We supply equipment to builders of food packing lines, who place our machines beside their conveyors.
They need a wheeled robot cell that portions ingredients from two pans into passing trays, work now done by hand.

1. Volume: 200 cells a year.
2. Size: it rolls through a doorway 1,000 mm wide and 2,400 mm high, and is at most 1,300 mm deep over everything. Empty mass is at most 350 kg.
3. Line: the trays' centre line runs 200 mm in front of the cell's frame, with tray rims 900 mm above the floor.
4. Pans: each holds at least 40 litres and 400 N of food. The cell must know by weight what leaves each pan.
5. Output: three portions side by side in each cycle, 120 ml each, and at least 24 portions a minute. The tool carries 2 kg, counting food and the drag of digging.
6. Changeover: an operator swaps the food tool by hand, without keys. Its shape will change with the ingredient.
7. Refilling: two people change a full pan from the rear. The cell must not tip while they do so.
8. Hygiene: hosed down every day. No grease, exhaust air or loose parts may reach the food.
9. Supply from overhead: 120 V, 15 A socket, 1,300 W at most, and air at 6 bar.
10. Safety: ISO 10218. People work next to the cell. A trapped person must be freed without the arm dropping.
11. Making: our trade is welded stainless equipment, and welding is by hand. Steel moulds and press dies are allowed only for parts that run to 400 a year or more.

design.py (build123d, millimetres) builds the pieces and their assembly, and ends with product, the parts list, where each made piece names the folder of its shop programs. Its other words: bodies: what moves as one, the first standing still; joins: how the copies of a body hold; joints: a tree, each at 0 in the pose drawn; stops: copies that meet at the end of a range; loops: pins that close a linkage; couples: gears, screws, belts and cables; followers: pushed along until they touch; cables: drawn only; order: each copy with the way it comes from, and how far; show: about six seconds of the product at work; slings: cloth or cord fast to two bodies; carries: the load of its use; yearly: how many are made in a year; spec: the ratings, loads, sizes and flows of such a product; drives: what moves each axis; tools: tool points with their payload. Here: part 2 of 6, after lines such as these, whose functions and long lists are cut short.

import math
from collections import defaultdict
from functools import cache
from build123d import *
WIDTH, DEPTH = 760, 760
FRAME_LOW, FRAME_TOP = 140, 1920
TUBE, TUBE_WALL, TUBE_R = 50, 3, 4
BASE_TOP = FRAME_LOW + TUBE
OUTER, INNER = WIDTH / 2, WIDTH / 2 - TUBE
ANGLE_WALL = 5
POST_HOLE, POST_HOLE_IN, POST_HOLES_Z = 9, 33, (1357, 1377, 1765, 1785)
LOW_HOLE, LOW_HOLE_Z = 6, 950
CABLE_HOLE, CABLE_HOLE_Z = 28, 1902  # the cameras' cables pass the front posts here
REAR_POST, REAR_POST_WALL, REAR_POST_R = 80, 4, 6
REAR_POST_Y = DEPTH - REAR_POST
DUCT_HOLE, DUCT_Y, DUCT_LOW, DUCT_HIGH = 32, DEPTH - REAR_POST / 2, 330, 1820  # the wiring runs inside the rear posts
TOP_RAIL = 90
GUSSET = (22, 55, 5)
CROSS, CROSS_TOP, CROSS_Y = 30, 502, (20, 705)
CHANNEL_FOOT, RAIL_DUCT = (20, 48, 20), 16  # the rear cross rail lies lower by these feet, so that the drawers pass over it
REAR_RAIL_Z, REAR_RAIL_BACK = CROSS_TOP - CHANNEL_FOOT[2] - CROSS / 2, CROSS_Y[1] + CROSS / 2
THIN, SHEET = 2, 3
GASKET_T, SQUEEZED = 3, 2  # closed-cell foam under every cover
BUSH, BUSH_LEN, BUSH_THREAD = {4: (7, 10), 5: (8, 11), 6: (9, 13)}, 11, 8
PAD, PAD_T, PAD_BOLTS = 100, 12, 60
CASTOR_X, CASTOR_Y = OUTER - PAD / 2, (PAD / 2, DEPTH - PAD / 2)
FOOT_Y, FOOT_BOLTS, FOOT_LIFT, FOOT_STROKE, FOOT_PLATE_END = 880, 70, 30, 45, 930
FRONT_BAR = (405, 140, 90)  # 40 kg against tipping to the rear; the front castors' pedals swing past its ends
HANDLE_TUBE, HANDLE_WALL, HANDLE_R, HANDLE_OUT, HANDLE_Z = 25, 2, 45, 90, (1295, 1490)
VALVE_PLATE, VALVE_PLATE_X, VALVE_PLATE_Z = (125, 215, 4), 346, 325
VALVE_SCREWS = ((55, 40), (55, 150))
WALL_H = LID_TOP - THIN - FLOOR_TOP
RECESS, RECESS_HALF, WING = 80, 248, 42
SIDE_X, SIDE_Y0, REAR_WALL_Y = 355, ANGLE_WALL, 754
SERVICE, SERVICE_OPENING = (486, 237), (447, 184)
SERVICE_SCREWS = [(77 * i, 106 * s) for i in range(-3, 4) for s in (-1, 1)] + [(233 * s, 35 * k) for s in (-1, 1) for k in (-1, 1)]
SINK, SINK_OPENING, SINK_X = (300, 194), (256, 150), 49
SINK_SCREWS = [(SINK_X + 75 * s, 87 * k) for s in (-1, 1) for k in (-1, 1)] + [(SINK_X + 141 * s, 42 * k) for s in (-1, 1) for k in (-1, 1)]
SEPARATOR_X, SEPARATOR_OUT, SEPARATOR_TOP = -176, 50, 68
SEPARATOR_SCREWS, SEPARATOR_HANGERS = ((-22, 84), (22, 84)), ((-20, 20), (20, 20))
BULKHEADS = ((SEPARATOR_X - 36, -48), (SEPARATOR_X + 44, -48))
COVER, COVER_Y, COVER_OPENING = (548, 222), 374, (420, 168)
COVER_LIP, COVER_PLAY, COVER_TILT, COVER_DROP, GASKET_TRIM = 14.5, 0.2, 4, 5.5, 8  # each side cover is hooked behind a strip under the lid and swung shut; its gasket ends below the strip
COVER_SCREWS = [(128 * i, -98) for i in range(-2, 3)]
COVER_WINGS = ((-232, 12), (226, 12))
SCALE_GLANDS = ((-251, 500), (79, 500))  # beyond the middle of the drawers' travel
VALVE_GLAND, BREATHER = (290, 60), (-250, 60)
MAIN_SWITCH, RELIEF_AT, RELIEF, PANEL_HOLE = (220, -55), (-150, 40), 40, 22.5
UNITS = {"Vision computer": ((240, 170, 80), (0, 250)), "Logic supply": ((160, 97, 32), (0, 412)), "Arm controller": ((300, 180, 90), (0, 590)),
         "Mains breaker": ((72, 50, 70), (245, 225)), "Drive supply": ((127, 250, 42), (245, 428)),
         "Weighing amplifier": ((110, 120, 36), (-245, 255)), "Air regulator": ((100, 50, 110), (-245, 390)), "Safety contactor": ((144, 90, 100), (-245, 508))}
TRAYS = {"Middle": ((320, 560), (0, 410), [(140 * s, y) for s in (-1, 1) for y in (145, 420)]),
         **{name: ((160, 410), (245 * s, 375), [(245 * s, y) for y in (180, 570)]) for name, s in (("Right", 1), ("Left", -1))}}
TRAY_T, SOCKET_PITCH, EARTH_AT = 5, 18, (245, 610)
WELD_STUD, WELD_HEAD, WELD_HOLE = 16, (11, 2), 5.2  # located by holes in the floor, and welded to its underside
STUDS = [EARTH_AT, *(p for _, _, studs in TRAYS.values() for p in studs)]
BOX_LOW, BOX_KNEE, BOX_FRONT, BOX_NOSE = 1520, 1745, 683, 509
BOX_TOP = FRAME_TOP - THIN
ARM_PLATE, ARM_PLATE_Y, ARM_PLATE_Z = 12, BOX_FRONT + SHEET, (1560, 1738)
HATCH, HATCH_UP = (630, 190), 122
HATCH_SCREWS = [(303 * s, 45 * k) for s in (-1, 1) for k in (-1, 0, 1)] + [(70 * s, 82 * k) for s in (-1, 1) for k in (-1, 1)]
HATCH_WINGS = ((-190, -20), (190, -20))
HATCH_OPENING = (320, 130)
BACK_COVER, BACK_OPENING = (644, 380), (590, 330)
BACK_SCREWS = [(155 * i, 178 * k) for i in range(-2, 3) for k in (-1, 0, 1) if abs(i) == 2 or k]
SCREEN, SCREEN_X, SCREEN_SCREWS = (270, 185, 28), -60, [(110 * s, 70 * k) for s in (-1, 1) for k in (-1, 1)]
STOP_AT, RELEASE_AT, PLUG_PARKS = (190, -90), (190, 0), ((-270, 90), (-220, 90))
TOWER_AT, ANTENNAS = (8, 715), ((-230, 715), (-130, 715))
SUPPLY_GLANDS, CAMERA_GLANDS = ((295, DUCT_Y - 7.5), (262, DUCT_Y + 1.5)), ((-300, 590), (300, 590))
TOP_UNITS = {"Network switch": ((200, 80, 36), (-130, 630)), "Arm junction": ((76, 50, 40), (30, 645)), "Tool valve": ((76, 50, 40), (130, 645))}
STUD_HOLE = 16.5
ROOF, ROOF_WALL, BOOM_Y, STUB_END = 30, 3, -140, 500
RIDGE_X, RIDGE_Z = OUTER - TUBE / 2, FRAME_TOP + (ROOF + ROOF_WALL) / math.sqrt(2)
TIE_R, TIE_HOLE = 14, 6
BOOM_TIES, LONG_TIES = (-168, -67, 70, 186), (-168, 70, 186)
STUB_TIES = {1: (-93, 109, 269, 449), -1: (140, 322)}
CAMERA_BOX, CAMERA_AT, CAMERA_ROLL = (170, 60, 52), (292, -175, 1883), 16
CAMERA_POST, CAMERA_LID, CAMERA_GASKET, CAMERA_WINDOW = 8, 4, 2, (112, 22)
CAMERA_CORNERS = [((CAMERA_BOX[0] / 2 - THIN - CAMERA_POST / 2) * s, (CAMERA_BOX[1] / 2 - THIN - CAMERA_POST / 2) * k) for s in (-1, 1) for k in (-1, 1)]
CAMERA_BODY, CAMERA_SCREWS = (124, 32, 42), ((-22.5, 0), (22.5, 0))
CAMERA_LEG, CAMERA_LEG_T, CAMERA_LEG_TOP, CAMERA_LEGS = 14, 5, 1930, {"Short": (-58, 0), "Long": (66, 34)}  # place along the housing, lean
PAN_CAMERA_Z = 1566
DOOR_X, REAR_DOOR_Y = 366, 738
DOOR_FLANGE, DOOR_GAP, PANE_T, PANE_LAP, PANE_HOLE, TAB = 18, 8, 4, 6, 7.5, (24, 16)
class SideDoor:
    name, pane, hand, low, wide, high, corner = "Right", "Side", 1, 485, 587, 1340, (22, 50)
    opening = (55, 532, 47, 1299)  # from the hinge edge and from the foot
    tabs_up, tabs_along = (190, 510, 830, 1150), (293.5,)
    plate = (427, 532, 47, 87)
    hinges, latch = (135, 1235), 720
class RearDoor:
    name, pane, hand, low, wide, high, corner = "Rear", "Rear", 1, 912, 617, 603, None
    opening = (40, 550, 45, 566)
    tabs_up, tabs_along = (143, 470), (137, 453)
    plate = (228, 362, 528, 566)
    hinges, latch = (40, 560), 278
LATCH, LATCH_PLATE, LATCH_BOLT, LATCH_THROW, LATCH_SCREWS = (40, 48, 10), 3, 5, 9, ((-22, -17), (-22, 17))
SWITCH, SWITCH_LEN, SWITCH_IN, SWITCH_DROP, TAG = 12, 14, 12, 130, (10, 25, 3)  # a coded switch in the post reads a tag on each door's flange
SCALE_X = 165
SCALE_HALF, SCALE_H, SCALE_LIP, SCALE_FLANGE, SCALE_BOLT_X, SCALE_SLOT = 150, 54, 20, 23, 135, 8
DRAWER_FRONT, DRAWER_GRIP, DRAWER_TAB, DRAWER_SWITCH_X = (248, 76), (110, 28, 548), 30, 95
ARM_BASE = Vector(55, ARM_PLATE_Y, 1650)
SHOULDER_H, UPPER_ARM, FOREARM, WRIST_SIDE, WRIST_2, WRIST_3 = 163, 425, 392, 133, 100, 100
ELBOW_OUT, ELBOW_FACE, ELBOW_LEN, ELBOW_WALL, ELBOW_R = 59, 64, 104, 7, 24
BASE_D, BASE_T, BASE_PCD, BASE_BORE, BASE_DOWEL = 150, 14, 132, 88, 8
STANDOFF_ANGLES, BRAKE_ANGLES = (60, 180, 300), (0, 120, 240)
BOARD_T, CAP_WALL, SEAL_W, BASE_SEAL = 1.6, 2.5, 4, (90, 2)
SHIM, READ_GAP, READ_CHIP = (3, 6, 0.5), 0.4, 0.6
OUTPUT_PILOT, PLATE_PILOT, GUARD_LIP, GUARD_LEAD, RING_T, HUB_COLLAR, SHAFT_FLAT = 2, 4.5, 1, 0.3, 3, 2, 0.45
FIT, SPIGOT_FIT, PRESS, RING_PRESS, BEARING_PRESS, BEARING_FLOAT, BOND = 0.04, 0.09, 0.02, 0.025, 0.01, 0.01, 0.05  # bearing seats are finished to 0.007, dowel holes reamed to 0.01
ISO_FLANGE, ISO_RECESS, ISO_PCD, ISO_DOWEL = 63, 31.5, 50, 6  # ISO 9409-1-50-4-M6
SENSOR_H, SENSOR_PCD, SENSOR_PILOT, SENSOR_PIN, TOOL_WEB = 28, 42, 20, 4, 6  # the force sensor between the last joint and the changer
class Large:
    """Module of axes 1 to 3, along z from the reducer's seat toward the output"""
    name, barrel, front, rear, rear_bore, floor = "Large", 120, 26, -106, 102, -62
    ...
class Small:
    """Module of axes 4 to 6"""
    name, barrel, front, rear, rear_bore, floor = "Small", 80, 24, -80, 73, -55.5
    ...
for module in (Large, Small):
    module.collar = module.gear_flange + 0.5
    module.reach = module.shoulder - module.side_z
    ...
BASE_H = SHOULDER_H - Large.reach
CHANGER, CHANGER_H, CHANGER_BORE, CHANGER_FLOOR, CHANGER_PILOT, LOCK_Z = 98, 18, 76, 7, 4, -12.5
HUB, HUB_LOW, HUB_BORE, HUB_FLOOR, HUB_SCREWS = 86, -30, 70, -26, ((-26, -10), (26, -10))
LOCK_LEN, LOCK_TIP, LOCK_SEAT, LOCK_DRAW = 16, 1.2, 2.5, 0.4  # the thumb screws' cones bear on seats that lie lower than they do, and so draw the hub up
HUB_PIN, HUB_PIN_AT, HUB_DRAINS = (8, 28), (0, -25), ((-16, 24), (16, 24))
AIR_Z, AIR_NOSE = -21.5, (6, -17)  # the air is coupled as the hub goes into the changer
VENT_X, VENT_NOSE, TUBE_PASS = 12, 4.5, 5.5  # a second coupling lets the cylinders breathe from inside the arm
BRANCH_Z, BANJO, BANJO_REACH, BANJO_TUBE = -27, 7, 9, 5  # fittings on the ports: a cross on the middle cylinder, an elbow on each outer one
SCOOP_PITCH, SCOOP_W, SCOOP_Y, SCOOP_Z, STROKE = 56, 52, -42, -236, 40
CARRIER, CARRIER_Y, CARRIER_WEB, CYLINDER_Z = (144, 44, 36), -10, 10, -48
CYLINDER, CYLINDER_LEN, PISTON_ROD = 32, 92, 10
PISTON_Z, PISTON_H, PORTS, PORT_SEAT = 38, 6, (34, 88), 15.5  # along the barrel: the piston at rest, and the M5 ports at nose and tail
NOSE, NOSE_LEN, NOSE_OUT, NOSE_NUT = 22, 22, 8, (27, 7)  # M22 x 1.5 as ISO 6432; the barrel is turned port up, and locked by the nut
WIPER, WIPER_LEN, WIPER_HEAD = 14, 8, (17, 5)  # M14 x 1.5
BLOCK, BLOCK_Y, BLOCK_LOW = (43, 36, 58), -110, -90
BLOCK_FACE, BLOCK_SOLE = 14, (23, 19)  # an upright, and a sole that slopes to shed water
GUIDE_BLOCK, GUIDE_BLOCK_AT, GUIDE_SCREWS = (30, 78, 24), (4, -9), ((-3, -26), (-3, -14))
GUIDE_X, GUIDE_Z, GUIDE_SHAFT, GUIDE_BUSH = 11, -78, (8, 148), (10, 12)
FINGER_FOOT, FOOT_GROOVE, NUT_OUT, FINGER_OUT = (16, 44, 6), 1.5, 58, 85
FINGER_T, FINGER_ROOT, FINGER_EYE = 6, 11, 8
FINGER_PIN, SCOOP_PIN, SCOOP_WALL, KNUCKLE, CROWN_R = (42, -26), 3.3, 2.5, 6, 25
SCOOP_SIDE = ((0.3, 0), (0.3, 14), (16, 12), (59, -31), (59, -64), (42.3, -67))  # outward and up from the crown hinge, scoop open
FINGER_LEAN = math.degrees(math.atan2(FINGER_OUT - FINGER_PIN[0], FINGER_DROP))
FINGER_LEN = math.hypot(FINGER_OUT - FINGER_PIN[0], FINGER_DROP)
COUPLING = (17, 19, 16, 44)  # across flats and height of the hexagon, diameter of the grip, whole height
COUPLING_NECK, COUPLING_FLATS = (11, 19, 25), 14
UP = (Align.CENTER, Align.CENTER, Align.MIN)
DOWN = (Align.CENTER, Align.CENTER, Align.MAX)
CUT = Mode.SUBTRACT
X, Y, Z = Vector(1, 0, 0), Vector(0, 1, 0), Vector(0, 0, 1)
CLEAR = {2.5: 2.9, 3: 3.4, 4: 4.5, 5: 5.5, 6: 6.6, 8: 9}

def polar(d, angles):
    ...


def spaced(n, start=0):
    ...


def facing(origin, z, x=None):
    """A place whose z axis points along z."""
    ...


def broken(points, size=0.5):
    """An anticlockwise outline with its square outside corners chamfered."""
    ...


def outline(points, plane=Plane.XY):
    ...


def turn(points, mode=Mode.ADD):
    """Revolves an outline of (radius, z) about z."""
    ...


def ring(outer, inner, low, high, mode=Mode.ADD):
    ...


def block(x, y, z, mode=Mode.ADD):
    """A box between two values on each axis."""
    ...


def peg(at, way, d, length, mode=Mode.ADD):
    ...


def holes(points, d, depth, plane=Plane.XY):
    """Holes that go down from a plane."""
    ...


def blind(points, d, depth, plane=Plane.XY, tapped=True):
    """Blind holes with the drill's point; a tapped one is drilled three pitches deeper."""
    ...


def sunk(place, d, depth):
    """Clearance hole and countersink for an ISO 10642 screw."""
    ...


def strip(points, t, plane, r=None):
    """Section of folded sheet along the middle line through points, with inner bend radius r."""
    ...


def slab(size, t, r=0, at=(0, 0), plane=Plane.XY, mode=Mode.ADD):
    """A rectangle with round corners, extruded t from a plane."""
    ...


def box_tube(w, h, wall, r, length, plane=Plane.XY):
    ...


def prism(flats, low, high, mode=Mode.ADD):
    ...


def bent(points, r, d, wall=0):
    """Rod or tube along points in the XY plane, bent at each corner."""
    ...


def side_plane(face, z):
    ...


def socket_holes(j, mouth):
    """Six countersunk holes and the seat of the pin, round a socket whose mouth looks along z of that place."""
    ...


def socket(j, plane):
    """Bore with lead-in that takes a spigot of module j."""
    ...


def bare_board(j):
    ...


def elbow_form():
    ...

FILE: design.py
@cache
def make_elbow():
    with BuildPart() as elbow:
        add(elbow_form())
        add(elbow_room(), mode=CUT)
        socket(Large, Plane((0, 0, 0), x_dir=(1, 0, 0), z_dir=(0, 0, -1)))
        socket(Small, side_plane(ELBOW_FACE, ELBOW_OUT))
    return elbow.part


@cache
def elbow_room(prints=0):
    """What the core leaves free in the elbow."""
    with BuildPart() as room:
        ring(Large.socket_out - 2 * ELBOW_WALL, 0, -prints, ELBOW_LEN - ELBOW_WALL)
        fillet(room.edges().sort_by(Axis.Z)[-1], ELBOW_R - ELBOW_WALL)
        peg((0, 0, ELBOW_OUT), (1, 0, 0), Small.socket_out - 2 * ELBOW_WALL, ELBOW_FACE + prints)
    return room.part


def arm_base_outline():
    r, seat, groove = Large.socket_out / 2, BASE_H - Large.socket_depth, BASE_SEAL[0] / 2 + BASE_SEAL[1]
    return broken([(BASE_D / 2, 0), (BASE_D / 2, BASE_T), (r + 4, BASE_T), (r, BASE_T + 12), (r, BASE_H), (Large.socket / 2, BASE_H), (Large.socket / 2, seat), (BASE_BORE / 2, seat),
                   (BASE_BORE / 2, 0.75 * BASE_SEAL[1]), (groove, 0.75 * BASE_SEAL[1]), (groove, 0)])


BASE_BOLTS, BASE_DOWELS = polar(BASE_PCD, spaced(4, 45)), polar(BASE_PCD, (0, 180))


@cache
def make_arm_base():
    with BuildPart() as base:
        turn(arm_base_outline())
        holes(BASE_BOLTS, 8, BASE_T, Plane.XY.offset(BASE_T))
        holes(BASE_DOWELS, BASE_DOWEL + 0.03, BASE_T, Plane.XY.offset(BASE_T))
        socket_holes(Large, Pos(0, 0, BASE_H))
    return base.part


TOOL_FLANGE_H = WRIST_3 - Small.reach - SENSOR_H
ISO_SCREWS, SENSOR_SCREWS = polar(ISO_PCD, spaced(4, 45)), polar(SENSOR_PCD, spaced(4, 45))


def tool_flange_outline():
    r, h, pilot = Small.socket_out / 2, TOOL_FLANGE_H, (SENSOR_PILOT - FIT) / 2
    return broken([(r, 0), (r, h), (pilot, h), (pilot, h + 2.5), (7, h + 2.5), (7, h - TOOL_WEB), (28, h - TOOL_WEB), (28, Small.socket_depth), (Small.socket / 2, Small.socket_depth), (Small.socket / 2, 0)])


@cache
def make_tool_flange():
    with BuildPart() as flange:
        turn(tool_flange_outline())
        face = Plane.XY.offset(TOOL_FLANGE_H)
        holes(SENSOR_SCREWS, CLEAR[5], TOOL_WEB, face)
        holes([(SENSOR_PCD / 2, 0)], SENSOR_PIN - PRESS, TOOL_WEB, face)
        socket_holes(Small, underside(0).location)
    return flange.part


@cache
def make_force_sensor():
    r, h = Small.socket_out / 2, SENSOR_H
    with BuildPart() as sensor:
        turn(broken([(r, 0), (r, h - 6.5), (ISO_FLANGE / 2, h - 6.5), (ISO_FLANGE / 2, h), (ISO_RECESS / 2, h), (ISO_RECESS / 2, h - 6), (3.5, h - 6), (3.5, 3), (SENSOR_PILOT / 2, 3), (SENSOR_PILOT / 2, 0)]))
        face = Plane.XY.offset(h)
        holes(ISO_SCREWS, 6, 8.5, face)
        holes([(ISO_PCD / 2, 0)], ISO_DOWEL - PRESS, 7, face)
        holes(SENSOR_SCREWS, 5, 12, underside(0))
        holes([(SENSOR_PCD / 2, 0)], SENSOR_PIN + 0.03, 5, underside(0))
    return sensor.part


# ---- Bought parts of a joint
@cache
def make_reducer_housing(j):
    with BuildPart() as case:
        r, cover = j.gear_body / 2, j.out_d / 2 + 0.45
        turn(broken([(r, -j.gear_depth), (r, 0), (j.gear_flange / 2, 0), (j.gear_flange / 2, j.gear_t), (r, j.gear_t), (r, j.out_z - 1), (cover, j.out_z - 1), (cover, 2),
                     (j.in_shaft / 2 + 0.45, 2), (j.in_shaft / 2 + 0.45, -j.gear_depth)]))
        holes(polar(j.gear_pcd, spaced(j.gear_n)), j.gear_screw + 0.5, j.gear_t, Plane.XY.offset(j.gear_t))
    return case.part


@cache
def make_reducer_output(j):
    with BuildPart() as disc:
        bore, floor = j.in_shaft / 2 + 0.45, j.out_z - OUTPUT_PILOT
        turn(broken([(j.out_d / 2, 2.3), (j.out_d / 2, j.out_z), (j.recess / 2, j.out_z), (j.recess / 2, floor), (bore, floor), (bore, 2.3)], 0.2))
        holes(polar(j.out_pcd, spaced(j.gear_n)), j.gear_screw, 1.5 * j.gear_screw, Plane.XY.offset(j.out_z))
    return disc.part


@cache
def make_wave_generator(j):
    with BuildPart() as shaft:
        step = -j.gear_depth - 0.4
        turn(broken([(j.in_d / 2, j.in_z), (j.in_d / 2, step), (j.in_shaft / 2, step), (j.in_shaft / 2, j.out_z + 1), (j.in_bore / 2, j.out_z + 1), (j.in_bore / 2, j.in_z)]))
        holes(polar(j.in_pcd, spaced(6)), 3, 5, Plane.XY.offset(j.in_z + 5))
    return shaft.part


@cache
def make_stator(j):
    with BuildPart() as stack:
        ring(j.stator, j.gap_d, j.stack_top - j.stack, j.stack_top)
        with Locations((0, 0, j.stack_top)), PolarLocations(j.gap_d / 2, 18):
            Box(2.4, 1.2, j.stack, align=DOWN, mode=CUT)
    return stack.part


@cache
def make_windings(j):
    outer, inner = j.stator / 2 - j.rim, j.gap_d / 2 + 1.3
    with BuildPart() as coils:
        for z, way in ((j.stack_top, 1), (j.stack_top - j.stack, -1)):
            tip = z + way * j.winding
            turn([(inner, z), (outer, z), (outer, tip - way), (outer - 1, tip), (inner + 1, tip), (inner, tip - way)])
            with Locations((0, 0, tip)), PolarLocations((outer + inner) / 2, 18, 10):
                Box(outer - inner + 2, 1, 1.5 * j.winding, mode=CUT)
    return coils.part


@cache
def make_rotor(j):
    with BuildPart() as rotor:
        ring(j.gap_d - 1.2, j.rotor_bore, j.stack_top - j.stack - 2, j.stack_top + 2)
        with Locations((0, 0, j.stack_top + 2)), PolarLocations(j.gap_d / 2 - 0.6, 20):
            Box(4, 0.5, j.stack + 4, align=DOWN, mode=CUT)
    return rotor.part


@cache
def make_bearing_ring(bore, outside, width, outer):
    """The row of balls stands on the inner ring, and runs in the outer ring's groove"""
    middle, ball = (outside + bore) / 2, (outside - bore) / 4
    big, small = (outside, middle + 0.1) if outer else (middle - 0.1, bore)
    with BuildPart() as race:
        turn(broken([(big / 2, 0), (big / 2, width), (small / 2, width), (small / 2, 0)], 0.3))
        with Locations((0, 0, width / 2)):
            Torus(middle / 2, ball / 2 + 0.05 * outer, mode=CUT if outer else Mode.ADD)
    return race.part


@cache
def make_brake_body(j):
    with BuildPart() as body:
        ring(j.brake, j.shaft + 5, j.plate_back - j.brake_h, j.plate_back)
        ring(j.brake_pcd - 4.5, 0, j.plate_back - 4.2, j.plate_back - 1.8, CUT)
        holes(polar(j.brake_pcd, BRAKE_ANGLES), CLEAR[j.small_screw], j.brake_h, Plane.XY.offset(j.plate_back))
    return body.part


@cache
def make_brake_disc(j):
    with BuildPart() as disc:
        ring(j.shaft + 4, 0, j.plate_back - 9, j.plate_back - 1)
        ring(j.brake_pcd - 5.5, 0, j.plate_back - 4, j.plate_back - 2)
        with BuildSketch(Plane.XY.offset(j.plate_back)):
            Circle(j.shaft / 2)
            Rectangle(j.shaft - 2 * SHAFT_FLAT + FIT, 2 * j.shaft, mode=Mode.INTERSECT)
        extrude(amount=-j.brake_h, mode=CUT)
    return disc.part


@cache
def make_encoder_ring(bore, outside):
    with BuildPart() as disc:
        ring(outside, bore, 0, RING_T)
    return disc.part


@cache
def make_encoder_reader(j):
    with BuildPart() as board:
        add(bare_board(j))
        for r in (j.motor_ring[1] / 2 - 2, j.output_ring[1] / 2 - 1):
            block((-r - 2, -r + 2), (-3, 3), (-READ_CHIP, 0))
        block((j.notch - 6, j.notch - 1), (-4, 4), (BOARD_T, BOARD_T + 3))  # plug
    return board.part


@cache
def make_joint_seal(j):
    """Air side at z = 0; the lip is drawn as it lies on the flange."""
    r, seat = j.seal / 2, j.seal_seat / 2
    with BuildPart() as seal:
        turn([(r + 0.5, 0), (seat, 0), (seat, -SEAL_W + 0.4), (seat - 0.3, -SEAL_W), (seat - 0.9, -SEAL_W), (seat - 0.9, -1.1), (r + 1.1, -1.1), (r + 0.9, -3.1), (r + 0.4, -3.2), (r - 0.1, -2.6), (r + 0.5, -1)])
    return seal.part


# ================================================================ Utensil
def changer_outline():
    r = (ISO_RECESS - FIT) / 2
    return broken([(CHANGER / 2, -CHANGER_H), (CHANGER / 2, 0), (r, 0), (r, CHANGER_PILOT), (0, CHANGER_PILOT), (0, -CHANGER_FLOOR), (CHANGER_BORE / 2, -CHANGER_FLOOR), (CHANGER_BORE / 2, -CHANGER_H)])


LOCK_WAYS = ((1, 0, 0), (-0.5, math.sqrt(0.75), 0))
HUB_SPIGOT = CHANGER_BORE - FIT
LOCK_SEATS = [facing(Vector(way) * HUB_SPIGOT / 2 + Vector(0, 0, LOCK_Z - LOCK_DRAW), way) for way in LOCK_WAYS]
LOCK_HEAD = HUB_SPIGOT / 2 - 1.12 * LOCK_SEAT + LOCK_DRAW + LOCK_TIP / 2 + LOCK_LEN  # 3 clear of the changer when the cone bears


@cache
def make_changer():
    with BuildPart() as changer:
        turn(changer_outline())
        holes([(0, 0)], 10, CHANGER_PILOT + CHANGER_FLOOR, Plane.XY.offset(CHANGER_PILOT))  # M10 x 1
        holes([(VENT_X, 0)], 5, CHANGER_PILOT + CHANGER_FLOOR, Plane.XY.offset(CHANGER_PILOT))  # opens into the force sensor's recess and bore
        holes(ISO_SCREWS, CLEAR[6], CHANGER_FLOOR)
        holes([(ISO_PCD / 2, 0)], ISO_DOWEL + 0.03, CHANGER_FLOOR)
        holes([HUB_PIN_AT], HUB_PIN[0] - PRESS, CHANGER_FLOOR)
        for way in LOCK_WAYS:
            peg((0, 0, LOCK_Z), way, 5, CHANGER, CUT)
    return changer.part


def hub_outline():
    r, top = HUB_SPIGOT / 2, -CHANGER_FLOOR - 0.5
    return broken([(0, HUB_LOW), (HUB / 2, HUB_LOW), (HUB / 2, -CHANGER_H), (r, -CHANGER_H), (r, top), (HUB_BORE / 2, top), (HUB_BORE / 2, HUB_FLOOR), (0, HUB_FLOOR)])


@cache
def make_utensil_hub():
    with BuildPart() as hub:
        turn(hub_outline())
        for points, d in ((HUB_SCREWS, CLEAR[5]), ([(0, 0), (VENT_X, 0)], 5), ([HUB_PIN_AT], HUB_PIN[0] + 0.03), (HUB_DRAINS, 9)):
            holes(points, d, HUB_FLOOR - HUB_LOW, Plane.XY.offset(HUB_FLOOR))
        for seat in LOCK_SEATS:
            sunk(seat, LOCK_SEAT, 4)
        for x in (0, VENT_X):
            peg((x, 0, AIR_Z), (0, 1, 0), TUBE_PASS, HUB, CUT)
    return hub.part


@cache
def make_air_plug():
    with BuildPart() as plug:
        ring(10, 0, -CHANGER_FLOOR, CHANGER_PILOT)
        prism(13, -CHANGER_FLOOR - 3, -CHANGER_FLOOR)
        ring(AIR_NOSE[0], 0, AIR_NOSE[1], -CHANGER_FLOOR)
        ring(2.5, 0, AIR_NOSE[1], 0, CUT)
        ring(4, 0, -CHANGER_FLOOR, CHANGER_PILOT, CUT)
    return plug.part


@cache
def make_vent_plug():
    with BuildPart() as plug:
        ring(5, 0, -CHANGER_FLOOR, -2)
        ring(7, 0, -CHANGER_FLOOR - 3, -CHANGER_FLOOR)
        ring(VENT_NOSE, 0, AIR_NOSE[1], -CHANGER_FLOOR)
        prism(2.5, AIR_NOSE[1], 0, CUT)  # the bore takes a key
    return plug.part


@cache
def make_air_socket(nose):
    with BuildPart() as socket_body:
        ring(5, 0, HUB_LOW + 0.5, HUB_FLOOR)
        if nose == VENT_NOSE:
            ring(8, 0, HUB_FLOOR, AIR_NOSE[1] + 6)
        else:
            prism(11, HUB_FLOOR, AIR_NOSE[1] + 6)
        peg((0, 0, AIR_Z), (0, 1, 0), 6.5, 14)
        ring(nose + 0.1, 0, AIR_NOSE[1] - 0.5, 0, CUT)
        ring(2.5, 0, AIR_Z, 0, CUT)
        peg((0, 0, AIR_Z), (0, 1, 0), 4, 14, CUT)
    return socket_body.part


@cache
def make_banjo(cross):
    """A swivel body on a hollow screw, its seat at z = 0. An elbow has one mouth; a cross has two, and an inlet above them."""
    seat = CYLINDER_Z + PORT_SEAT
    mouths = [((1, 0, 0), BRANCH_Z - seat), ((-1, 0, 0), BRANCH_Z - seat), ((0, -1, 0), AIR_Z - seat)][:3 if cross else 1]
    top = mouths[-1][1] + BANJO / 2
    with BuildPart() as banjo:
        ring(5, 0, -3.5, 0)
        ring(BANJO, 0, 0, top)
        prism(BANJO - 1, top, top + 2)
        for out, z in mouths:
            peg((0, 0, z), out, 5.6, BANJO_REACH)
        ring(2.5, 0, -3.5, top - 1.5, CUT)
        for out, z in mouths:
            peg((0, 0, z), out, 2.2, BANJO_REACH, CUT)
            peg(Vector(out) * BANJO_TUBE + Vector(0, 0, z), out, 4, BANJO_REACH, CUT)
    return banjo.part


@cache
def make_thumb_screw():
    with BuildPart() as screw:
        turn([(0, -LOCK_LEN), (LOCK_TIP / 2, -LOCK_LEN), (2.5, 2.5 - LOCK_TIP / 2 - LOCK_LEN), (2.5, 0), (4, 0), (4, 2), (7, 2), (7, 8), (0, 8)])
    return screw.part


SCOOPS_X = (-SCOOP_PITCH, 0, SCOOP_PITCH)
CARRIER_FRONT, CARRIER_REAR, CARRIER_LOW = CARRIER_Y - CARRIER[1] / 2, CARRIER_Y + CARRIER[1] / 2, HUB_LOW - CARRIER[2]
BARREL_Y, NOSE_THREAD = CARRIER_REAR + NOSE_OUT, NOSE_LEN - NOSE_OUT + 2
BLOCK_FRONT, BLOCK_REAR = BLOCK_Y - BLOCK[1] / 2, BLOCK_Y + BLOCK[1] / 2
GUIDE_ENDS = [GUIDE_BLOCK_AT[1] + s * GUIDE_BLOCK[1] / 2 for s in (-1, 1)]
ROD_TIP = BLOCK_FRONT + BLOCK_FACE - BARREL_Y
GUIDE_SEAT = BLOCK_REAR - GUIDE_ENDS[1] + GUIDE_SHAFT[1] + 1


def underside(z):
    return Plane((0, 0, z), x_dir=(1, 0, 0), z_dir=(0, 0, -1))


@cache
def make_carrier():
    with BuildPart() as carrier:
        with BuildSketch(Plane.XZ.offset(-CARRIER_REAR)) as section:
            with Locations((0, HUB_LOW - CARRIER[2] / 2)):
                Rectangle(CARRIER[0], CARRIER[2])
            fillet(section.vertices().group_by(Axis.Y)[-1], 14)
            fillet(section.vertices().group_by(Axis.Y)[0], 5)
            with Locations((0, CARRIER_LOW)), GridLocations(SCOOP_PITCH, 0, 2, 1):
                RectangleRounded(SCOOP_PITCH - CYLINDER, 2 * (CARRIER[2] - CARRIER_WEB), 8.5, mode=CUT)
        extrude(amount=CARRIER[1])
        for x in SCOOPS_X:
            for d, depth in ((WIPER - 1.5, CARRIER[1]), (NOSE, NOSE_THREAD), (NOSE - 1.5, NOSE_THREAD + 4)):
                peg((x, CARRIER_REAR, CYLINDER_Z), (0, -1, 0), d, depth, CUT)
            peg((x, CARRIER_FRONT, CYLINDER_Z), (0, 1, 0), WIPER, WIPER_LEN + 2, CUT)
            blind([(x + u, -v) for u, v in GUIDE_SCREWS], 4, 7, underside(CARRIER_LOW))
        holes(HUB_SCREWS, 5, CARRIER_WEB + 1, Plane.XY.offset(HUB_LOW))
    return carrier.part


def finger_seat(y):
    """Groove that keeps a finger's foot from turning, and the thread of its stud."""
    block((-FINGER_FOOT[0] / 2 - 0.15, FINGER_FOOT[0] / 2 + 0.15), (-200, 200), (BLOCK_LOW, BLOCK_LOW + FOOT_GROOVE), CUT)
    blind([(0, -y)], 6, 10, underside(BLOCK_LOW + FOOT_GROOVE))


@cache
def slide_block_side():
    top, back = BLOCK_LOW + BLOCK[2], BLOCK_FRONT + BLOCK_FACE
    with BuildSketch(Plane.YZ) as side:
        Polygon((BLOCK_FRONT, BLOCK_LOW), (BLOCK_REAR, BLOCK_LOW), (BLOCK_REAR, BLOCK_LOW + BLOCK_SOLE[1]), (back, BLOCK_LOW + BLOCK_SOLE[0]), (back, top), (BLOCK_FRONT, top), align=None)
        fillet(side.vertices().sort_by_distance((back, BLOCK_LOW + BLOCK_SOLE[0]))[0], 8.5)
        fillet(side.vertices().group_by(Axis.Y)[-1], 2)
    return side.sketch


@cache
def make_slide_block():
    with BuildPart() as slide:
        extrude(slide_block_side(), BLOCK[0] / 2, both=True)
        finger_seat(SCOOP_Y - NUT_OUT)
        peg((0, BLOCK_REAR, CYLINDER_Z), (0, -1, 0), CLEAR[6], BLOCK[1], CUT)
        blind([(0, 0)], GUIDE_SHAFT[0] + 0.03, GUIDE_SEAT, Plane((GUIDE_X, BLOCK_REAR, GUIDE_Z), z_dir=(0, 1, 0)), tapped=False)
    return slide.part


@cache
def make_guide_block():
    with BuildPart() as guide:
        slab(GUIDE_BLOCK[:2], GUIDE_BLOCK[2], 3, GUIDE_BLOCK_AT, Plane.XY.offset(BLOCK_LOW))
        finger_seat(SCOOP_Y + NUT_OUT)
        holes(GUIDE_SCREWS, CLEAR[4], GUIDE_BLOCK[2], Plane.XY.offset(CARRIER_LOW))
        holes(GUIDE_SCREWS, 8, 6, Plane.XY.offset(BLOCK_LOW + 5))
        peg((GUIDE_X, GUIDE_ENDS[0], GUIDE_Z), (0, 1, 0), GUIDE_BUSH[0], GUIDE_BLOCK[1], CUT)  # H7
    return guide.part


@cache
def make_guide_bush():
    with BuildPart() as bush:
        ring(GUIDE_BUSH[0] + 0.04, GUIDE_SHAFT[0] + 0.04, -GUIDE_BUSH[1], 0)  # sold oversize
    return bush.part


@cache
def make_finger_foot():
    with BuildPart() as foot:
        slab(FINGER_FOOT[:2], FINGER_FOOT[2], 5, (0, FINGER_FOOT[1] / 2 - 10))
        Hole(CLEAR[6] / 2)
    return foot.part


@cache
def make_finger():
    eye, root, slant = FINGER_EYE / 2, FINGER_ROOT / 2, FINGER_ROOT / 2 * math.tan(math.radians(FINGER_LEAN))
    with BuildPart() as finger:
        with BuildSketch(Plane.YZ) as side:
            Polygon((-eye, -eye), (eye, -eye), (root, FINGER_LEN + slant), (-root, FINGER_LEN - slant), align=None)
            fillet(side.vertices().group_by(Axis.Y)[0], eye - 0.5)
            Circle(SCOOP_PIN / 2, mode=CUT)
        extrude(amount=FINGER_T / 2, both=True)
    return finger.part


def coupling_outline():
    flats, hexagon, grip, high = COUPLING
    return [(0, 0), (flats * 0.58, 0), (flats * 0.58, hexagon), (grip / 2, hexagon), (grip / 2, high - 2), (grip / 2 - 2, high), (0, high)]


@cache
def make_coupling_nut():
    with BuildPart() as nut:
        prism(COUPLING[0], 0, COUPLING[3])
        turn(coupling_outline(), Mode.INTERSECT)
        ring(2 * COUPLING[0], *COUPLING_NECK, CUT)
        with BuildSketch(Plane.XY.offset(COUPLING_NECK[2])):  # six flats on the grip
            Circle(COUPLING[0])
            RegularPolygon(COUPLING_FLATS / 2, 6, major_radius=False, mode=CUT)
        extrude(amount=COUPLING[3], mode=CUT)
        blind([(0, 0)], 6, 13, underside(0))
    return nut.part


@cache
def make_scoop_half():
    half, wall, (pin_y, pin_z) = SCOOP_W / 2, SCOOP_WALL, FINGER_PIN
    (_, _, crown, shoulder, heel, tip) = SCOOP_SIDE
    room = [(0, -KNUCKLE - wall), (crown[0] - wall, -KNUCKLE - wall), (crown[0] + 1, crown[1] - 2 * wall), (shoulder[0] - wall, shoulder[1] - 1.5), (heel[0] - wall, heel[1] + wall - 0.5),
            (tip[0] - 3, tip[1] + wall), (0, tip[1] + wall)]
    with BuildPart() as scoop:
        extrude(outline(SCOOP_SIDE, Plane.YZ), half, both=True)
        fillet(scoop.edges().filter_by(Axis.X).sort_by_distance((0, *crown))[0], CROWN_R)
        chamfer(scoop.edges().filter_by(Axis.X, reverse=True).filter_by(lambda e: e.center().Z > shoulder[1] - 20 and e.center().Y + e.center().Z > 10), 2)
        extrude(outline(room, Plane.YZ), half - wall, both=True, mode=CUT)
        extrude(outline([(24, 1), (shoulder[0] - 2, shoulder[1]), (shoulder[0] - 2, pin_z - 10), (pin_y - 9, pin_z - 10), (24, pin_z + 6)], Plane.YZ), 7, both=True)  # rib round the finger
        peg((1 - half, pin_y, pin_z), (1, 0, 0), 8, SCOOP_W - 2)
        extrude(outline([(25, 14), (shoulder[0] + 5, 14), (pin_y + 7, pin_z - 7), (pin_y - 6, pin_z - 7), (27, -2)], Plane.YZ), FINGER_T / 2 + 0.5, both=True, mode=CUT)
        for x in (-half, 0):  # knuckles, and room for those of the other half
            peg((x + half / 2 - 0.2, 0, 0), (1, 0, 0), 2 * KNUCKLE + 1, half / 2 + 0.4, CUT)
        for x in (-half, 0.2):
            peg((x, 0, 0), (1, 0, 0), 2 * KNUCKLE, half / 2 - 0.4)
        for y, z in ((0, 0), FINGER_PIN):  # sintered small, and drilled through before the pins go in
            peg((-half, y, z), (1, 0, 0), SCOOP_PIN, SCOOP_W, CUT)
        with BuildSketch(Plane.XZ.offset(-heel[0])):  # drain slots
            with Locations((0, heel[1] + 15)), GridLocations(13, 0, 3, 1):
                SlotOverall(19, 5, rotation=90)
        extrude(amount=wall + 0.5, mode=CUT)
    return scoop.part


@cache
def make_knurled_pin():
    with BuildPart() as pin:
        knurl, r = SCOOP_PIN / 2 + 0.04, 25.4 / 16  # the knurl's ridges stand at 3.5 and cut into the hole
        turn([(0, -1.8), (1.6, -1.6), (2.8, -0.9), (3.25, 0), (knurl, 0), (knurl, 9), (r, 11), (r, SCOOP_W - 0.5), (r - 0.5, SCOOP_W), (0, SCOOP_W)])
    return pin.part


@cache
def make_cylinder_barrel():
    """The nose port leads to the piston's rod side, the tail port to the spring's room; the barrel has no other opening."""
    room_end = PISTON_Z + PISTON_H + STROKE
    with BuildPart() as barrel:
        turn(broken([(0, -NOSE_LEN), (NOSE / 2, -NOSE_LEN), (NOSE / 2, 0), (CYLINDER / 2, 0), (CYLINDER / 2, CYLINDER_LEN), (0, CYLINDER_LEN)], 1))
        ring(25, 0, PISTON_Z, room_end, CUT)
        ring(16, 0, PORTS[0] - 2, PORTS[1] + 2, CUT)
        ring(PISTON_ROD + 0.1, 0, -NOSE_LEN, PISTON_Z, CUT)
        for z in PORTS:
            block((-CYLINDER, CYLINDER), (-CYLINDER, -PORT_SEAT), (z - 4, z + 4), CUT)
            peg((0, -PORT_SEAT, z), (0, 1, 0), 5, 4.5, CUT)
            peg((0, -PORT_SEAT, z), (0, 1, 0), 2.5, 10, CUT)
    return barrel.part


@cache
def make_rod_wiper():
    with BuildPart() as gland:
        prism(WIPER_HEAD[0], 0, WIPER_HEAD[1])
        ring(WIPER, 0, -WIPER_LEN, 0)
        Hole(PISTON_ROD / 2 + 0.1)
    return gland.part


@cache
def make_piston_rod():
    with BuildPart() as rod:
        ring(PISTON_ROD, 0, ROD_TIP, PISTON_Z)
        ring(24.9, 0, PISTON_Z, PISTON_Z + PISTON_H)
        ring(6, 0, ROD_TIP, ROD_TIP + 12, CUT)
    return rod.part


# ================================================================ Frame
@cache
def make_base_rail():
    with BuildPart() as rail:
        box_tube(TUBE, TUBE, TUBE_WALL, TUBE_R, WIDTH, Plane.YZ.offset(-OUTER))
        for s in (-1, 1):
            split(bisect_by=Plane((s * (OUTER - TUBE / 2), 0, 0), z_dir=(s, 1, 0)), keep=Keep.BOTTOM)
    return rail.part


def angle_section(leg, wall, plane):
    return outline([(0, 0), (leg, 0), (leg, wall), (wall, wall), (wall, leg), (0, leg)], plane)


@cache
def make_front_post(side):
    with BuildPart() as post:
        extrude(angle_section(TUBE, ANGLE_WALL, Plane.XY), FRAME_TOP - BASE_TOP)
        across, way = (X, Y) if side < 0 else (Y, X)
        for z in POST_HOLES_Z:
            peg(across * POST_HOLE_IN + Z * (z - BASE_TOP), way, POST_HOLE, ANGLE_WALL, CUT)
        peg(across * TUBE / 2 + Z * (CABLE_HOLE_Z - BASE_TOP), way, CABLE_HOLE, ANGLE_WALL, CUT)
        if side < 0:
            peg((POST_HOLE_IN, 0, LOW_HOLE_Z - BASE_TOP), (0, 1, 0), LOW_HOLE, ANGLE_WALL, CUT)
    return post.part


def switch_height(door):
    return door.low + door.latch - SWITCH_DROP

@cache
def make_rear_post(side):
    with BuildPart() as post:
        box_tube(TUBE, REAR_POST, REAR_POST_WALL, REAR_POST_R, BOX_TOP - BASE_TOP)
        for z in (DUCT_LOW, DUCT_HIGH):
            peg((0, 0, z - BASE_TOP), (-side, 0, 0), DUCT_HOLE, TUBE, CUT)
        peg((0, CROSS_Y[1] - DUCT_Y, REAR_RAIL_Z - BASE_TOP), (-side, 0, 0), RAIL_DUCT, TUBE, CUT)  # inside the cross rail
        peg((side * (DOOR_X - SWITCH_IN - RIDGE_X), 0, switch_height(SideDoor) - BASE_TOP), (0, -1, 0), SWITCH, REAR_POST, CUT)  # M12 x 1
        if side < 0:
            peg((0, REAR_DOOR_Y - SWITCH_IN - DUCT_Y, switch_height(RearDoor) - BASE_TOP), (1, 0, 0), SWITCH, TUBE, CUT)
    return post.part


@cache
def make_top_rail():
    with BuildPart() as rail:
        box_tube(TUBE, TOP_RAIL, TUBE_WALL, TUBE_R, REAR_POST_Y - TUBE)
    return rail.part


@cache
def make_rail_cap():
    with BuildPart() as cap:
        slab((TUBE - ANGLE_WALL, TOP_RAIL), SHEET, 2)
    return cap.part


@cache
def make_gusset():
    with BuildPart() as gusset:
        extrude(outline([(0, 0), (GUSSET[0], 0), (GUSSET[0], 3), (3, GUSSET[1]), (0, GUSSET[1])]), GUSSET[2])
    return gusset.part


@cache
def make_cross_rail(rear):
    length = CROSS_LENGTHS[rear]
    with BuildPart() as rail:
        box_tube(CROSS, CROSS, TUBE_WALL, TUBE_R, length, Plane.YZ.offset(-length / 2))
        if rear:
            for s in (-1, 1):
                peg((s * SCALE_X + DRAWER_SWITCH_X, 0, 0), (0, 1, 0), SWITCH, CROSS, CUT)  # M12 x 1
        else:
            holes(RAIL_BUSHES, BUSH[5][0], TUBE_WALL + 1, Plane.XY.offset(CROSS / 2))
    return rail.part


@cache
def make_channel_foot():
    wide, long, high = CHANNEL_FOOT
    with BuildPart() as foot:
        block((-wide / 2, wide / 2), (wide / 2 - long, wide / 2), (-high, 0))
        blind([(0, 0)], 5, 10)
    return foot.part


CROSS_LENGTHS = (WIDTH - 2 * ANGLE_WALL, 2 * INNER)
RAIL_BUSHES = [(s * SCALE_X + k * SCALE_BOLT_X, 0) for s in (-1, 1) for k in (-1, 1)]


def square(pitch, y=0):
    return [(s * pitch / 2, y + k * pitch / 2) for s in (-1, 1) for k in (-1, 1)]


@cache
def make_castor_plate(rear):
    foot, length = FOOT_Y - CASTOR_Y[1], FOOT_PLATE_END - DEPTH + PAD if rear else PAD
    with BuildPart() as plate:
        slab((PAD, length), PAD_T, 6, (0, (length - PAD) / 2))
        top = Plane.XY.offset(PAD_T)
        holes(square(PAD_BOLTS), 8, PAD_T, top)
        if rear:
            holes(square(FOOT_BOLTS, foot), 6, PAD_T, top)
            holes([(0, foot)], 24, PAD_T, top)
    return plate.part


@cache
def make_front_bar():
    with BuildPart() as bar:
        slab(FRONT_BAR[:2], -FRONT_BAR[2], 6, (0, FRONT_BAR[1] / 2))
    return bar.part


PUSH_PATH = [(0, 0), (HANDLE_OUT, 0), (HANDLE_OUT, HANDLE_Z[1] - HANDLE_Z[0]), (0, HANDLE_Z[1] - HANDLE_Z[0])]


@cache
def make_push_handle():
    with BuildPart() as handle:
        bent(PUSH_PATH, HANDLE_R, HANDLE_TUBE, HANDLE_WALL)
    return handle.part


@cache
def make_valve_plate():
    with BuildPart() as plate:
        slab(VALVE_PLATE[:2], VALVE_PLATE[2], at=(VALVE_PLATE[0] / 2, VALVE_PLATE[1] / 2))
        fillet(plate.edges().filter_by(Axis.Z).group_by(Axis.X)[-1], 15)
        holes(VALVE_SCREWS, CLEAR[5], VALVE_PLATE[2], Plane.XY.offset(VALVE_PLATE[2]))
    return plate.part


# ---- Enclosures
def unit_screws(size, at=(0, 0), up=1):
    return [(at[0] + s * (size[0] / 2 - 15), at[1] + up * s * (size[1] / 2 - 15)) for s in (-1, 1)]


def mirrored(half):
    return [*half, *((-x, y) for x, y in half[::-1])]


def pierce(t, *sets):
    """Through holes in a flat sheet: pairs of places and diameter."""
    for points, d in sets:
        holes(points, d, t, Plane.XY.offset(t))


@cache
def make_enclosure_floor():
    nook = OUTER - ANGLE_WALL
    with BuildPart() as floor:
        extrude(outline(mirrored([(nook, SIDE_Y0), (nook, TUBE), (SIDE_X + 4, TUBE + 16), (SIDE_X + 4, REAR_POST_Y), (INNER, REAR_POST_Y), (INNER, REAR_WALL_Y + 2)])), THIN)
        pierce(THIN, (STUDS, WELD_HOLE))
    return floor.part


def units_on(tray):
    return {name: (size, at) for name, (size, at) in UNITS.items() if at[0] == TRAYS[tray][1][0]}


def tray_holes(tray):
    """From below: the units' screws, and the studs, which the same countersink leads in."""
    return [Pos(p) * Rot(180, 0, 0) for p in [*(p for size, at in units_on(tray).values() for p in unit_screws(size, at)), *TRAYS[tray][2]]]


@cache
def make_tray(tray):
    size, middle, _ = TRAYS[tray]
    with BuildPart() as plate:
        slab(size, TRAY_T, 4, middle)
        for place in tray_holes(tray):
            sunk(place, 5, TRAY_T)
    return plate.part


@cache
def make_enclosure_lid():
    edge, nook = OUTER - 2, OUTER - ANGLE_WALL
    with BuildPart() as lid:
        extrude(outline(mirrored([(INNER - 0.5, 0), (INNER - 0.5, ANGLE_WALL), (nook - 0.5, ANGLE_WALL), (nook - 0.5, TUBE + 1), (edge, TUBE + 1), (edge, REAR_POST_Y),
                                  (INNER, REAR_POST_Y), (INNER, DEPTH - 2)])), THIN)
        pierce(THIN, (SCALE_GLANDS, STUD_HOLE))
    return lid.part


@cache
def make_enclosure_front():
    y, end_y = RECESS + SHEET / 2, SIDE_Y0 + SHEET / 2 * math.cos(math.radians(WING))
    end_x = RECESS_HALF + (y - end_y) / math.tan(math.radians(WING))
    face = Plane((0, RECESS, WALL_H / 2), x_dir=(1, 0, 0), z_dir=(0, -1, 0))
    with BuildPart() as wall:
        extrude(strip([(-end_x, end_y), (-RECESS_HALF, y), (RECESS_HALF, y), (end_x, end_y)], SHEET, Plane.XY), WALL_H)
        slab(SERVICE_OPENING, -SHEET, 8, plane=face, mode=CUT)
        holes(SERVICE_SCREWS, BUSH[5][0], SHEET, face)
    return wall.part


@cache
def make_enclosure_side():
    with BuildPart() as wall:
        slab((REAR_POST_Y - SIDE_Y0, WALL_H), SHEET, at=((REAR_POST_Y + SIDE_Y0) / 2 - COVER_Y, 0))
        slab(COVER_OPENING, SHEET, 10, mode=CUT)
        pierce(SHEET, (COVER_SCREWS, BUSH[5][0]), (COVER_WINGS, BUSH[6][0]))
    return wall.part


@cache
def make_cover_lip():
    with BuildPart() as lip:
        slab((COVER[0], COVER_LIP), SHEET)
    return lip.part


@cache
def make_enclosure_back():
    with BuildPart() as wall:
        slab((2 * INNER, WALL_H), SHEET)
        pierce(SHEET, ([VALVE_GLAND, BREATHER], STUD_HOLE), ([MAIN_SWITCH], PANEL_HOLE), ([RELIEF_AT], RELIEF + 0.5))
    return wall.part


@cache
def make_side_cover():
    with BuildPart() as cover:
        slab(COVER, THIN, 6)
        pierce(THIN, (COVER_SCREWS, CLEAR[5]), (COVER_WINGS, CLEAR[6]))
    return cover.part


SEPARATOR_HOLES = [(SEPARATOR_X + x, z) for x, z in SEPARATOR_SCREWS]


@cache
def make_separator_bracket():
    y, z = SEPARATOR_OUT - SQUEEZED - SHEET / 2, SEPARATOR_TOP + SHEET / 2
    with BuildPart() as bracket:
        extrude(strip([(10, z), (y, z), (y, z + 23)], SHEET, Plane.YZ), 31, both=True)
        holes(SEPARATOR_HANGERS, CLEAR[5], SHEET, Plane.XY.offset(SEPARATOR_TOP + SHEET))
        holes(SEPARATOR_SCREWS, CLEAR[5], SHEET, along(y - SHEET / 2))
    return bracket.part


@cache
def make_service_plate():
    with BuildPart() as plate:
        slab(SERVICE, SHEET, 5)
        slab(SINK_OPENING, SHEET, 10, (SINK_X, 0), mode=CUT)
        pierce(SHEET, (SERVICE_SCREWS, CLEAR[5]), (SINK_SCREWS, BUSH[4][0]), (SEPARATOR_HOLES, BUSH[5][0]), (BULKHEADS, STUD_HOLE))
    return plate.part


@cache
def make_access_plate():
    with BuildPart() as plate:
        slab(SINK, THIN, 12, (SINK_X, 0))
        pierce(THIN, (SINK_SCREWS, CLEAR[4]))
    return plate.part


SLANT = Vector(0, BOX_NOSE - BOX_FRONT, BOX_FRONT - BOX_NOSE).normalized()
HATCH_PLANE = Plane(Vector(0, BOX_FRONT, BOX_KNEE) + SLANT * HATCH_UP, x_dir=(1, 0, 0), z_dir=(0, -1, -1))
PAN_CAMERA_X = ARM_BASE.X
PAN_CAMERA_GLAND = (PAN_CAMERA_X - 175, BOX_FRONT, PAN_CAMERA_Z - 22)


@cache
def make_box_skin():
    y, knee = BOX_FRONT + SHEET / 2, BOX_KNEE + SHEET / 2 * math.tan(math.radians(22.5))
    rise = BOX_TOP - SHEET / 2 * math.sqrt(0.5) - knee
    with BuildPart() as skin:
        extrude(strip([(y - rise, knee + rise), (y, knee), (y, BOX_LOW + SHEET / 2), (REAR_WALL_Y, BOX_LOW + SHEET / 2)], SHEET, Plane.YZ), INNER, both=True)
        peg((ARM_BASE.X, BOX_FRONT, ARM_BASE.Z), (0, 1, 0), BASE_D + 2, SHEET, CUT)
        peg(PAN_CAMERA_GLAND, (0, 1, 0), STUD_HOLE, SHEET, CUT)
        slab(HATCH_OPENING, -SHEET, 10, plane=HATCH_PLANE, mode=CUT)
        holes(HATCH_SCREWS, BUSH[5][0], SHEET, HATCH_PLANE)
        holes(HATCH_WINGS, BUSH[6][0], SHEET, HATCH_PLANE)
    return skin.part


@cache
def make_hatch():
    with BuildPart() as hatch:
        slab(HATCH, THIN, 6)
        pierce(THIN, (HATCH_SCREWS, CLEAR[5]), (HATCH_WINGS, CLEAR[6]))
    return hatch.part


@cache
def make_box_top():
    with BuildPart() as top:
        extrude(outline(mirrored([(INNER, BOX_NOSE - 1), (INNER, REAR_POST_Y), (OUTER - 1, REAR_POST_Y), (OUTER - 1, DEPTH - 1)])), THIN)
        pierce(THIN, ([TOWER_AT, *ANTENNAS, *SUPPLY_GLANDS, *CAMERA_GLANDS], STUD_HOLE), ([p for size, at in TOP_UNITS.values() for p in unit_screws(size, at, -1)], CLEAR[5]))
    return top.part


@cache
def make_box_cheek():
    side = FRAME_TOP - TOP_RAIL - BOX_KNEE - 3
    with BuildPart() as cheek:
        extrude(outline([(0, 0), (0, -side), (-3, -side), (-side, -3), (-side, 0)]), SHEET)
    return cheek.part


@cache
def make_box_back():
    with BuildPart() as back:
        slab((2 * INNER, BOX_TOP - BOX_LOW - SHEET), SHEET)
        slab(BACK_OPENING, SHEET, 10, mode=CUT)
        pierce(SHEET, (BACK_SCREWS, BUSH[5][0]))
    return back.part


@cache
def make_back_cover():
    with BuildPart() as cover:
        slab(BACK_COVER, THIN, 6)
        pierce(THIN, (BACK_SCREWS, CLEAR[5]), ([(SCREEN_X + x, z) for x, z in SCREEN_SCREWS], CLEAR[5]), ([(SCREEN_X, 0)], 30), ([STOP_AT, RELEASE_AT], PANEL_HOLE), (PLUG_PARKS, STUD_HOLE))
    return cover.part


# Outside, corner, opening, middle, and screws by thread, of the gasket under each cover
GASKETS = {"Service": (SERVICE, 5, SERVICE_OPENING, 0, {5: SERVICE_SCREWS}), "Access": (SINK, 12, SINK_OPENING, SINK_X, {4: SINK_SCREWS}), "Side": (COVER, 6, COVER_OPENING, 0, {5: COVER_SCREWS, 6: COVER_WINGS}),
           "Hatch": (HATCH, 6, HATCH_OPENING, 0, {5: HATCH_SCREWS, 6: HATCH_WINGS}), "Back": (BACK_COVER, 6, BACK_OPENING, 0, {5: BACK_SCREWS})}


@cache
def make_cover_gasket(name):
    (size, corner, opening, x, screws), trim = GASKETS[name], GASKET_TRIM * (name == "Side")
    with BuildPart() as gasket:
        slab((size[0] - 1, size[1] - 1 - trim), GASKET_T, corner, (x, -trim / 2))
        slab(opening, GASKET_T, 10, (x, 0), mode=CUT)
        pierce(GASKET_T, *((points, BUSH[d][1] + 0.5) for d, points in screws.items()))
    return gasket.part


@cache
def make_arm_plate():
    low, high = ARM_PLATE_Z
    with BuildPart() as plate:
        slab((2 * INNER, high - low), ARM_PLATE, at=(-ARM_BASE.X, (low + high) / 2 - ARM_BASE.Z))
        pierce(ARM_PLATE, (BASE_BOLTS, CLEAR[8]), (BASE_DOWELS, BASE_DOWEL - PRESS), ([(0, 0)], 60))
    return plate.part


# ---- Boom and cameras
def roof(start, end, ties, mitres):
    """Angle along x, to lie ridge up; mitres: which way each end is cut for the corner."""
    extrude(angle_section(ROOF, ROOF_WALL, Plane.YZ.offset(start - ROOF)), end - start + 2 * ROOF)
    for x, way, mitre in ((start, -1, mitres[0]), (end, 1, mitres[1])):
        split(bisect_by=Plane((x, 0, 0), z_dir=(way, -mitre * math.sqrt(0.5), mitre * math.sqrt(0.5))), keep=Keep.BOTTOM)
    for x in ties:
        peg((x, TIE_R, 0), (0, 0, 1), TIE_HOLE, ROOF_WALL, CUT)
        peg((x, 0, TIE_R), (0, 1, 0), TIE_HOLE, ROOF_WALL, CUT)


@cache
def make_boom():
    with BuildPart() as boom:
        roof(-RIDGE_X, RIDGE_X, BOOM_TIES, (1, 1))
    return boom.part


@cache
def make_boom_stub(side):
    with BuildPart() as stub:
        roof(BOOM_Y, STUB_END, STUB_TIES[side], (side, 0))
    return stub.part


@cache
def make_cable_tie(tail):
    with BuildPart() as tie:
        ring(2 * TIE_R - 1, 2 * TIE_R - 4, -1.8, 1.8)  # drawn tight through both holes
        block((-3, 3), (TIE_R - 1, TIE_R + 5), (-3, 3))
        with Locations(Pos(0, TIE_R + 12) * Rot(0, 0, 90)):
            Torus(8, 1)
        if tail:
            peg((0, 1 - TIE_R, 0), (0, -1, 0.4), 2.5, tail)
    return tie.part


@cache
def make_camera_leg(kind):
    along, lean = CAMERA_LEGS[kind]
    slope = math.tan(math.radians(CAMERA_ROLL))
    high = CAMERA_LEG_TOP - CAMERA_AT[2] + along * math.sin(math.radians(CAMERA_ROLL))
    half = CAMERA_LEG / 2
    with BuildPart() as leg:
        extrude(outline([(-half, half * slope), (half, -half * slope), (half - lean, high), (-half - lean, high)]), CAMERA_LEG_T / 2, both=True)
    return leg.part


@cache
def make_camera_housing():
    (long, wide, high), t = CAMERA_BOX, THIN
    with BuildPart() as housing:
        for size, other, plane in ((long, wide, Plane.XZ), (wide, long, Plane.YZ)):
            x = (size - t) / 2
            extrude(strip([(-x, -high), (-x, -t / 2), (x, -t / 2), (x, -high)], t, plane), other / 2 - 2 * t, both=True)
        holes(CAMERA_SCREWS, CLEAR[4], t)
        peg((-long / 2, 0, -high / 2), (1, 0, 0), STUD_HOLE, t, CUT)
    return housing.part


CAMERA_POST_H = CAMERA_BOX[2] - 2 * THIN


@cache
def make_camera_post():
    with BuildPart() as post:
        Box(CAMERA_POST, CAMERA_POST, CAMERA_POST_H, align=UP)
        blind([(0, 0)], 4, 8, underside(0))
    return post.part


@cache
def make_camera_gasket():
    with BuildPart() as gasket:
        slab((CAMERA_BOX[0] + 1, CAMERA_BOX[1] + 1), CAMERA_GASKET, 4)
        slab((CAMERA_BOX[0] - 24, CAMERA_BOX[1] - 14), CAMERA_GASKET, 4, mode=CUT)
        pierce(CAMERA_GASKET, (CAMERA_CORNERS, CLEAR[4]))
    return gasket.part


@cache
def make_camera_lid():
    with BuildPart() as lid:
        slab(CAMERA_BOX[:2], CAMERA_LID, 4)
        slab(CAMERA_WINDOW, CAMERA_LID, 8, mode=CUT)
        pierce(CAMERA_LID, (CAMERA_CORNERS, CLEAR[4]))
    return lid.part


@cache
def make_camera_window():
    with BuildPart() as glass:
        slab((CAMERA_WINDOW[0] + 14, CAMERA_WINDOW[1] + 14), 2)
    return glass.part


@cache
def make_depth_camera():
    with BuildPart() as camera:
        slab(CAMERA_BODY[:2], -CAMERA_BODY[2], 10)
        holes(CAMERA_SCREWS, 4, 8)
        holes([(-45, 0), (-12, 0), (20, 0), (45, 0)], 12, 1.5, Plane.XY.offset(1.5 - CAMERA_BODY[2]))
    return camera.part


# ---- Guards: x from the left edge seen from outside, y up, z outward from the outer face
def door_tabs(door):
    """Place of each pane screw, and the way its tab points."""
    x0, x1, y0, y1 = door.opening
    reach = TAB[0] - TAB[1] / 2
    return [((x0 + reach, y), 0) for y in door.tabs_up] + [((x1 - reach, y), 180) for y in door.tabs_up] + [((x, y0 + reach), 90) for x in door.tabs_along] + [((x, y1 - reach), 270) for x in door.tabs_along]


def latch_screws(door):
    return [(door.wide + x if door.hand > 0 else -x, door.latch + y) for x, y in LATCH_SCREWS]
